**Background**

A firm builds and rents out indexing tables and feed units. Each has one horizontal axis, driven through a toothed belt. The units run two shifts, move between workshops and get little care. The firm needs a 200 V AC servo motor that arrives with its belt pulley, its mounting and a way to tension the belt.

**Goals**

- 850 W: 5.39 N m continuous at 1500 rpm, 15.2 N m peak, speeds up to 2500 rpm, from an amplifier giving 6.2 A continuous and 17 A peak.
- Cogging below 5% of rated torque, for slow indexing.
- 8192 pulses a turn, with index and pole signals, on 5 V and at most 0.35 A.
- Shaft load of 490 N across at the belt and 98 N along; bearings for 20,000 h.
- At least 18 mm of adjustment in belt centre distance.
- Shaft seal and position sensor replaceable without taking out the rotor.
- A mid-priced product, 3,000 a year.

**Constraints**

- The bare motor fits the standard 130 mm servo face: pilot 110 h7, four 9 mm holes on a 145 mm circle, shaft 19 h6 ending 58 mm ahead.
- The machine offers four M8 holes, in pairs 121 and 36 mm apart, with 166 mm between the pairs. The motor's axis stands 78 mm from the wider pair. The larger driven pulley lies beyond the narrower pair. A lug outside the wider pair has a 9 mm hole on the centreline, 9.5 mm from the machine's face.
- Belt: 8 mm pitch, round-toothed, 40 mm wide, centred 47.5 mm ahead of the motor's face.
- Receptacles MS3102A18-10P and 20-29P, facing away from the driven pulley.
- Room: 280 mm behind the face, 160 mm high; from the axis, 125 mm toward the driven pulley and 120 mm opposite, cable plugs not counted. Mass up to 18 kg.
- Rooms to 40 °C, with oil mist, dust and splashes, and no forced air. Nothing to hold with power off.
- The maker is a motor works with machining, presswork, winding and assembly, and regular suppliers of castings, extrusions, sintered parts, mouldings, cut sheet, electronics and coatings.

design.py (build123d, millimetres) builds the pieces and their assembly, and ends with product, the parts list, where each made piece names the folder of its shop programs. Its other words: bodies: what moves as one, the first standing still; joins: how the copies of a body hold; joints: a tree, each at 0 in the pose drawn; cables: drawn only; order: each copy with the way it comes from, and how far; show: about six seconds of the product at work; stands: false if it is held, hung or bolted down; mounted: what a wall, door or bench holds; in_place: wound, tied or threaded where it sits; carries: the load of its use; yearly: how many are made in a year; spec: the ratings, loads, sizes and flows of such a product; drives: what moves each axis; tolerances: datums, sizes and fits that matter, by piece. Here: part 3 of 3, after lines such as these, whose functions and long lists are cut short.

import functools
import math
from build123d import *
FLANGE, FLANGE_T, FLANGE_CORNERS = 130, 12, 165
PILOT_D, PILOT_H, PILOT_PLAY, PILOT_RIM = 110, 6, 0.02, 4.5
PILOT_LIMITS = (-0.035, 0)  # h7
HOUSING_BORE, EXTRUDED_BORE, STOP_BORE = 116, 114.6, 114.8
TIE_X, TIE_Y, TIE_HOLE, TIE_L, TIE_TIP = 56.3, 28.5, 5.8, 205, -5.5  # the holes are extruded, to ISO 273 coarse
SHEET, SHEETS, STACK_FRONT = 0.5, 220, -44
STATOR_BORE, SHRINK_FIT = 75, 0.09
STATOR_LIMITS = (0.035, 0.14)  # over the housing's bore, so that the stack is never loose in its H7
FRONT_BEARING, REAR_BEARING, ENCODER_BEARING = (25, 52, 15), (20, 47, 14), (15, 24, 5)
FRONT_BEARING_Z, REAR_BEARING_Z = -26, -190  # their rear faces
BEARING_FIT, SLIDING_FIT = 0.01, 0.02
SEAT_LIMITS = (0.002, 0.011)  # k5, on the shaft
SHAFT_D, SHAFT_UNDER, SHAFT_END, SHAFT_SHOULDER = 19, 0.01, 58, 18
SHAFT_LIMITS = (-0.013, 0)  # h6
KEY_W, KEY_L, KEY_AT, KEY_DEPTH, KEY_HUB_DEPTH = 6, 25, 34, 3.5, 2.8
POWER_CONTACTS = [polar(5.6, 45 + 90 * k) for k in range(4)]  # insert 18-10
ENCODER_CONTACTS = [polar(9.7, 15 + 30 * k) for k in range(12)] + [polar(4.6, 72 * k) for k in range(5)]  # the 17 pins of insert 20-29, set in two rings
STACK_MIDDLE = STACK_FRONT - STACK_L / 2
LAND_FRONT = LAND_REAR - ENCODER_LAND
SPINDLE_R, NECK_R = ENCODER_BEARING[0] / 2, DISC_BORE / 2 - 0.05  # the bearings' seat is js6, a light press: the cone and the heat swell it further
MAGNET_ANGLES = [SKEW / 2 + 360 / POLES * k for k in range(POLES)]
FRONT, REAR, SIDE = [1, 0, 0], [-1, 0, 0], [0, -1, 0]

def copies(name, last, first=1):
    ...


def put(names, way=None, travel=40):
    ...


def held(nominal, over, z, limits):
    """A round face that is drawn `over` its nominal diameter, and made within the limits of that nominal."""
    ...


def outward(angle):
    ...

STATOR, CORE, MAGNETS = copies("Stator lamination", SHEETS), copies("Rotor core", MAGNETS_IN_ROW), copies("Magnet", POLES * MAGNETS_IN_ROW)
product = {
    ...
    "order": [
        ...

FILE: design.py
        {"group": "rotor", "steps": [
            put("Shaft-1"), put("Balancing plate-1", REAR, 180), put("Key-2", SIDE, 10), *[put(name, REAR, 180) for name in CORE], put("Balancing plate-2", REAR, 70),
            *[put(name, outward(180 + side * a), 15) for name, (side, a) in zip(MAGNETS, [(side, a) for side in (1, -1) for a in MAGNET_ANGLES])],
            {"put": ["Magnet band-1"], "in_place": "wound"},
            put("Bearing retainer-1", FRONT, 95), put(["Front bearing inner-1", "Front bearing outer-1"], FRONT, 90), put("Circlip-1", FRONT, 75),
            put(["Rear bearing inner-1", "Rear bearing outer-1"], REAR, 50),
            put("Front bracket-1", FRONT, 90), put(copies("Sealing ring M5", 2), FRONT, 60), put(copies("Retainer screw", 2), FRONT, 100), put("Shaft seal-1", FRONT, 65)]},
        {"group": "rear end", "steps": [put("Rear bracket-1"), put("Wave washer-1", FRONT, 25)]},
        {"group": "detector", "steps": [put("Detector board-1"), put("Photodiode array-1", REAR, 10)]},
        {"group": "spindle", "steps": [put("Encoder shaft-1"), put(["Encoder bearing inner-1", "Encoder bearing outer-1"], FRONT, 20)]},
        {"group": "encoder", "steps": [
            put("Encoder housing-1"), put("@spindle", REAR, 20), put("Encoder wave washer-1", FRONT, 12), put(["Encoder bearing inner-2", "Encoder bearing outer-2"], FRONT, 12), put("Snap ring-1", FRONT, 5),
            put("Encoder leaf spring-1", FRONT, 12), put(copies("Mount washer", 4, 3), FRONT, 12), put(copies("Mount screw", 4, 3), FRONT, 20),
            put("@detector", REAR, 15), put(copies("Detector screw", 2), REAR, 20), put("Code disc-1", REAR, 15),
            put("Emitter holder-1", REAR, 15), put("Main board-1", REAR, 15), put(copies("Board screw", 4), REAR, 25), put("Emitter-1", REAR, 15)]},
        {"group": "power receptacle", "steps": [put(["Power receptacle-1", "Power insert-1", *copies("Power contact", len(POWER_CONTACTS))])]},
        {"group": "encoder receptacle", "steps": [put(["Encoder receptacle-1", "Encoder insert-1", *copies("Encoder contact", len(ENCODER_CONTACTS))])]},
        {"group": "cover", "steps": [put("Encoder cover-1"), put("Encoder gasket-1", SIDE, 10), put("@encoder receptacle", SIDE, 20), put(copies("Receptacle screw", 4), SIDE)]},  # the signal wires are drawn through the cover and soldered to the receptacle first
        {"group": "pulley", "steps": [put("Pulley-1"), put("Pulley flange-1", REAR, 15), put("Pulley flange-2", FRONT, 15)]},
        put("Housing-1"), put("@stator", FRONT, 175), put("Lead bush-1", SIDE, 15),  # the leads go through while the rear end is open
        put("@rotor", FRONT, 220), put(copies("Tie rod", 4), REAR, TIE_L), put("@rear end", REAR, 45),
        put(copies("Lock washer M5", 4), REAR, 25), put(copies("Tie nut", 4), REAR, 25),
        put("Toothed washer-1", SIDE, 10), put("Earth tag-1", SIDE, 10), put("Lock washer M4-1", SIDE, 10), put("Earth screw-1", SIDE, 15),
        put("Block gasket-1", SIDE, 15), put("Connector block-1", SIDE, 15), put("Power gasket-1", SIDE, 10), put("@power receptacle", SIDE, 20), put(copies("Block screw", 4), SIDE, 55),
        put("@encoder", REAR, 25), put(copies("Mount washer", 2), REAR, 25), put(copies("Mount screw", 2), REAR),
        # Direct current holds the rotor on a pole, and the spindle is turned on its cone, through any angle, to the edge of track U; the leaf spring's slots trim the rest.
        put("Encoder screw-1", REAR),  # 2.5 N m
        put("Cover gasket-1", REAR, 45), put("@cover", REAR, 45), put(copies("Sealing ring M4", 4), REAR, 10), put(copies("Cover screw", 4), REAR, 45),
        put("Label-1", SIDE, 50), put("Plate-1", FRONT, 65), put(copies("Lock washer M8", 4), REAR, 245), put(copies("Motor bolt", 4), REAR, 265),
        put("Key-1", SIDE, 20), put("@pulley", FRONT, 45), put("Shaft cap-1", FRONT, 30), put("Cap screw-1", FRONT, 35),  # 5 N m
    ],
    "show": [{"move": {"shaft": 90}, "seconds": 0.8}, {"move": {"shaft": 180}, "seconds": 0.8}, {"move": {"shaft": 900}, "seconds": 2.2, "steady": True}, {"move": {"shaft": 0}, "seconds": 2.2}],
    "carries": [{"on": ["Pulley-1"], "newtons": 490, "way": [0, 1, 0]}],  # the belt's pull
    "tolerances": {
        "Housing": {"features": [{"at": [0, HOUSING_BORE / 2, STACK_MIDDLE + FLANGE_T], "size": "H7"}]},
        "Stator lamination": {"features": [held(HOUSING_BORE, SHRINK_FIT, SHEET / 2, STATOR_LIMITS)]},
        "Front bracket": {"features": [held(PILOT_D, -PILOT_PLAY, PILOT_H / 2, PILOT_LIMITS)]},
        "Shaft": {"features": [held(SHAFT_D, -SHAFT_UNDER, KEY_AT, SHAFT_LIMITS),
                               held(FRONT_BEARING[0], BEARING_FIT, FRONT_BEARING_Z + FRONT_BEARING[2] / 2, SEAT_LIMITS),
                               held(REAR_BEARING[0], BEARING_FIT, REAR_BEARING_Z + REAR_BEARING[2] / 2, SEAT_LIMITS)]},
        "Encoder shaft": {"features": [{"at": [SPINDLE_R, 0, LAND_FRONT], "size": "js6", "ra": 0.8}]},
    },
    "stands": False,
    "mounted": ["Plate-1"],
    "spec": {
        "grams": 16000,
        "volts": 200, "watts": 850,
        "loads": [{"joint": "shaft", "newton_metres": 15.2}, {"on": "Pulley-1", "newtons": 98, "way": REAR}],
    },
}
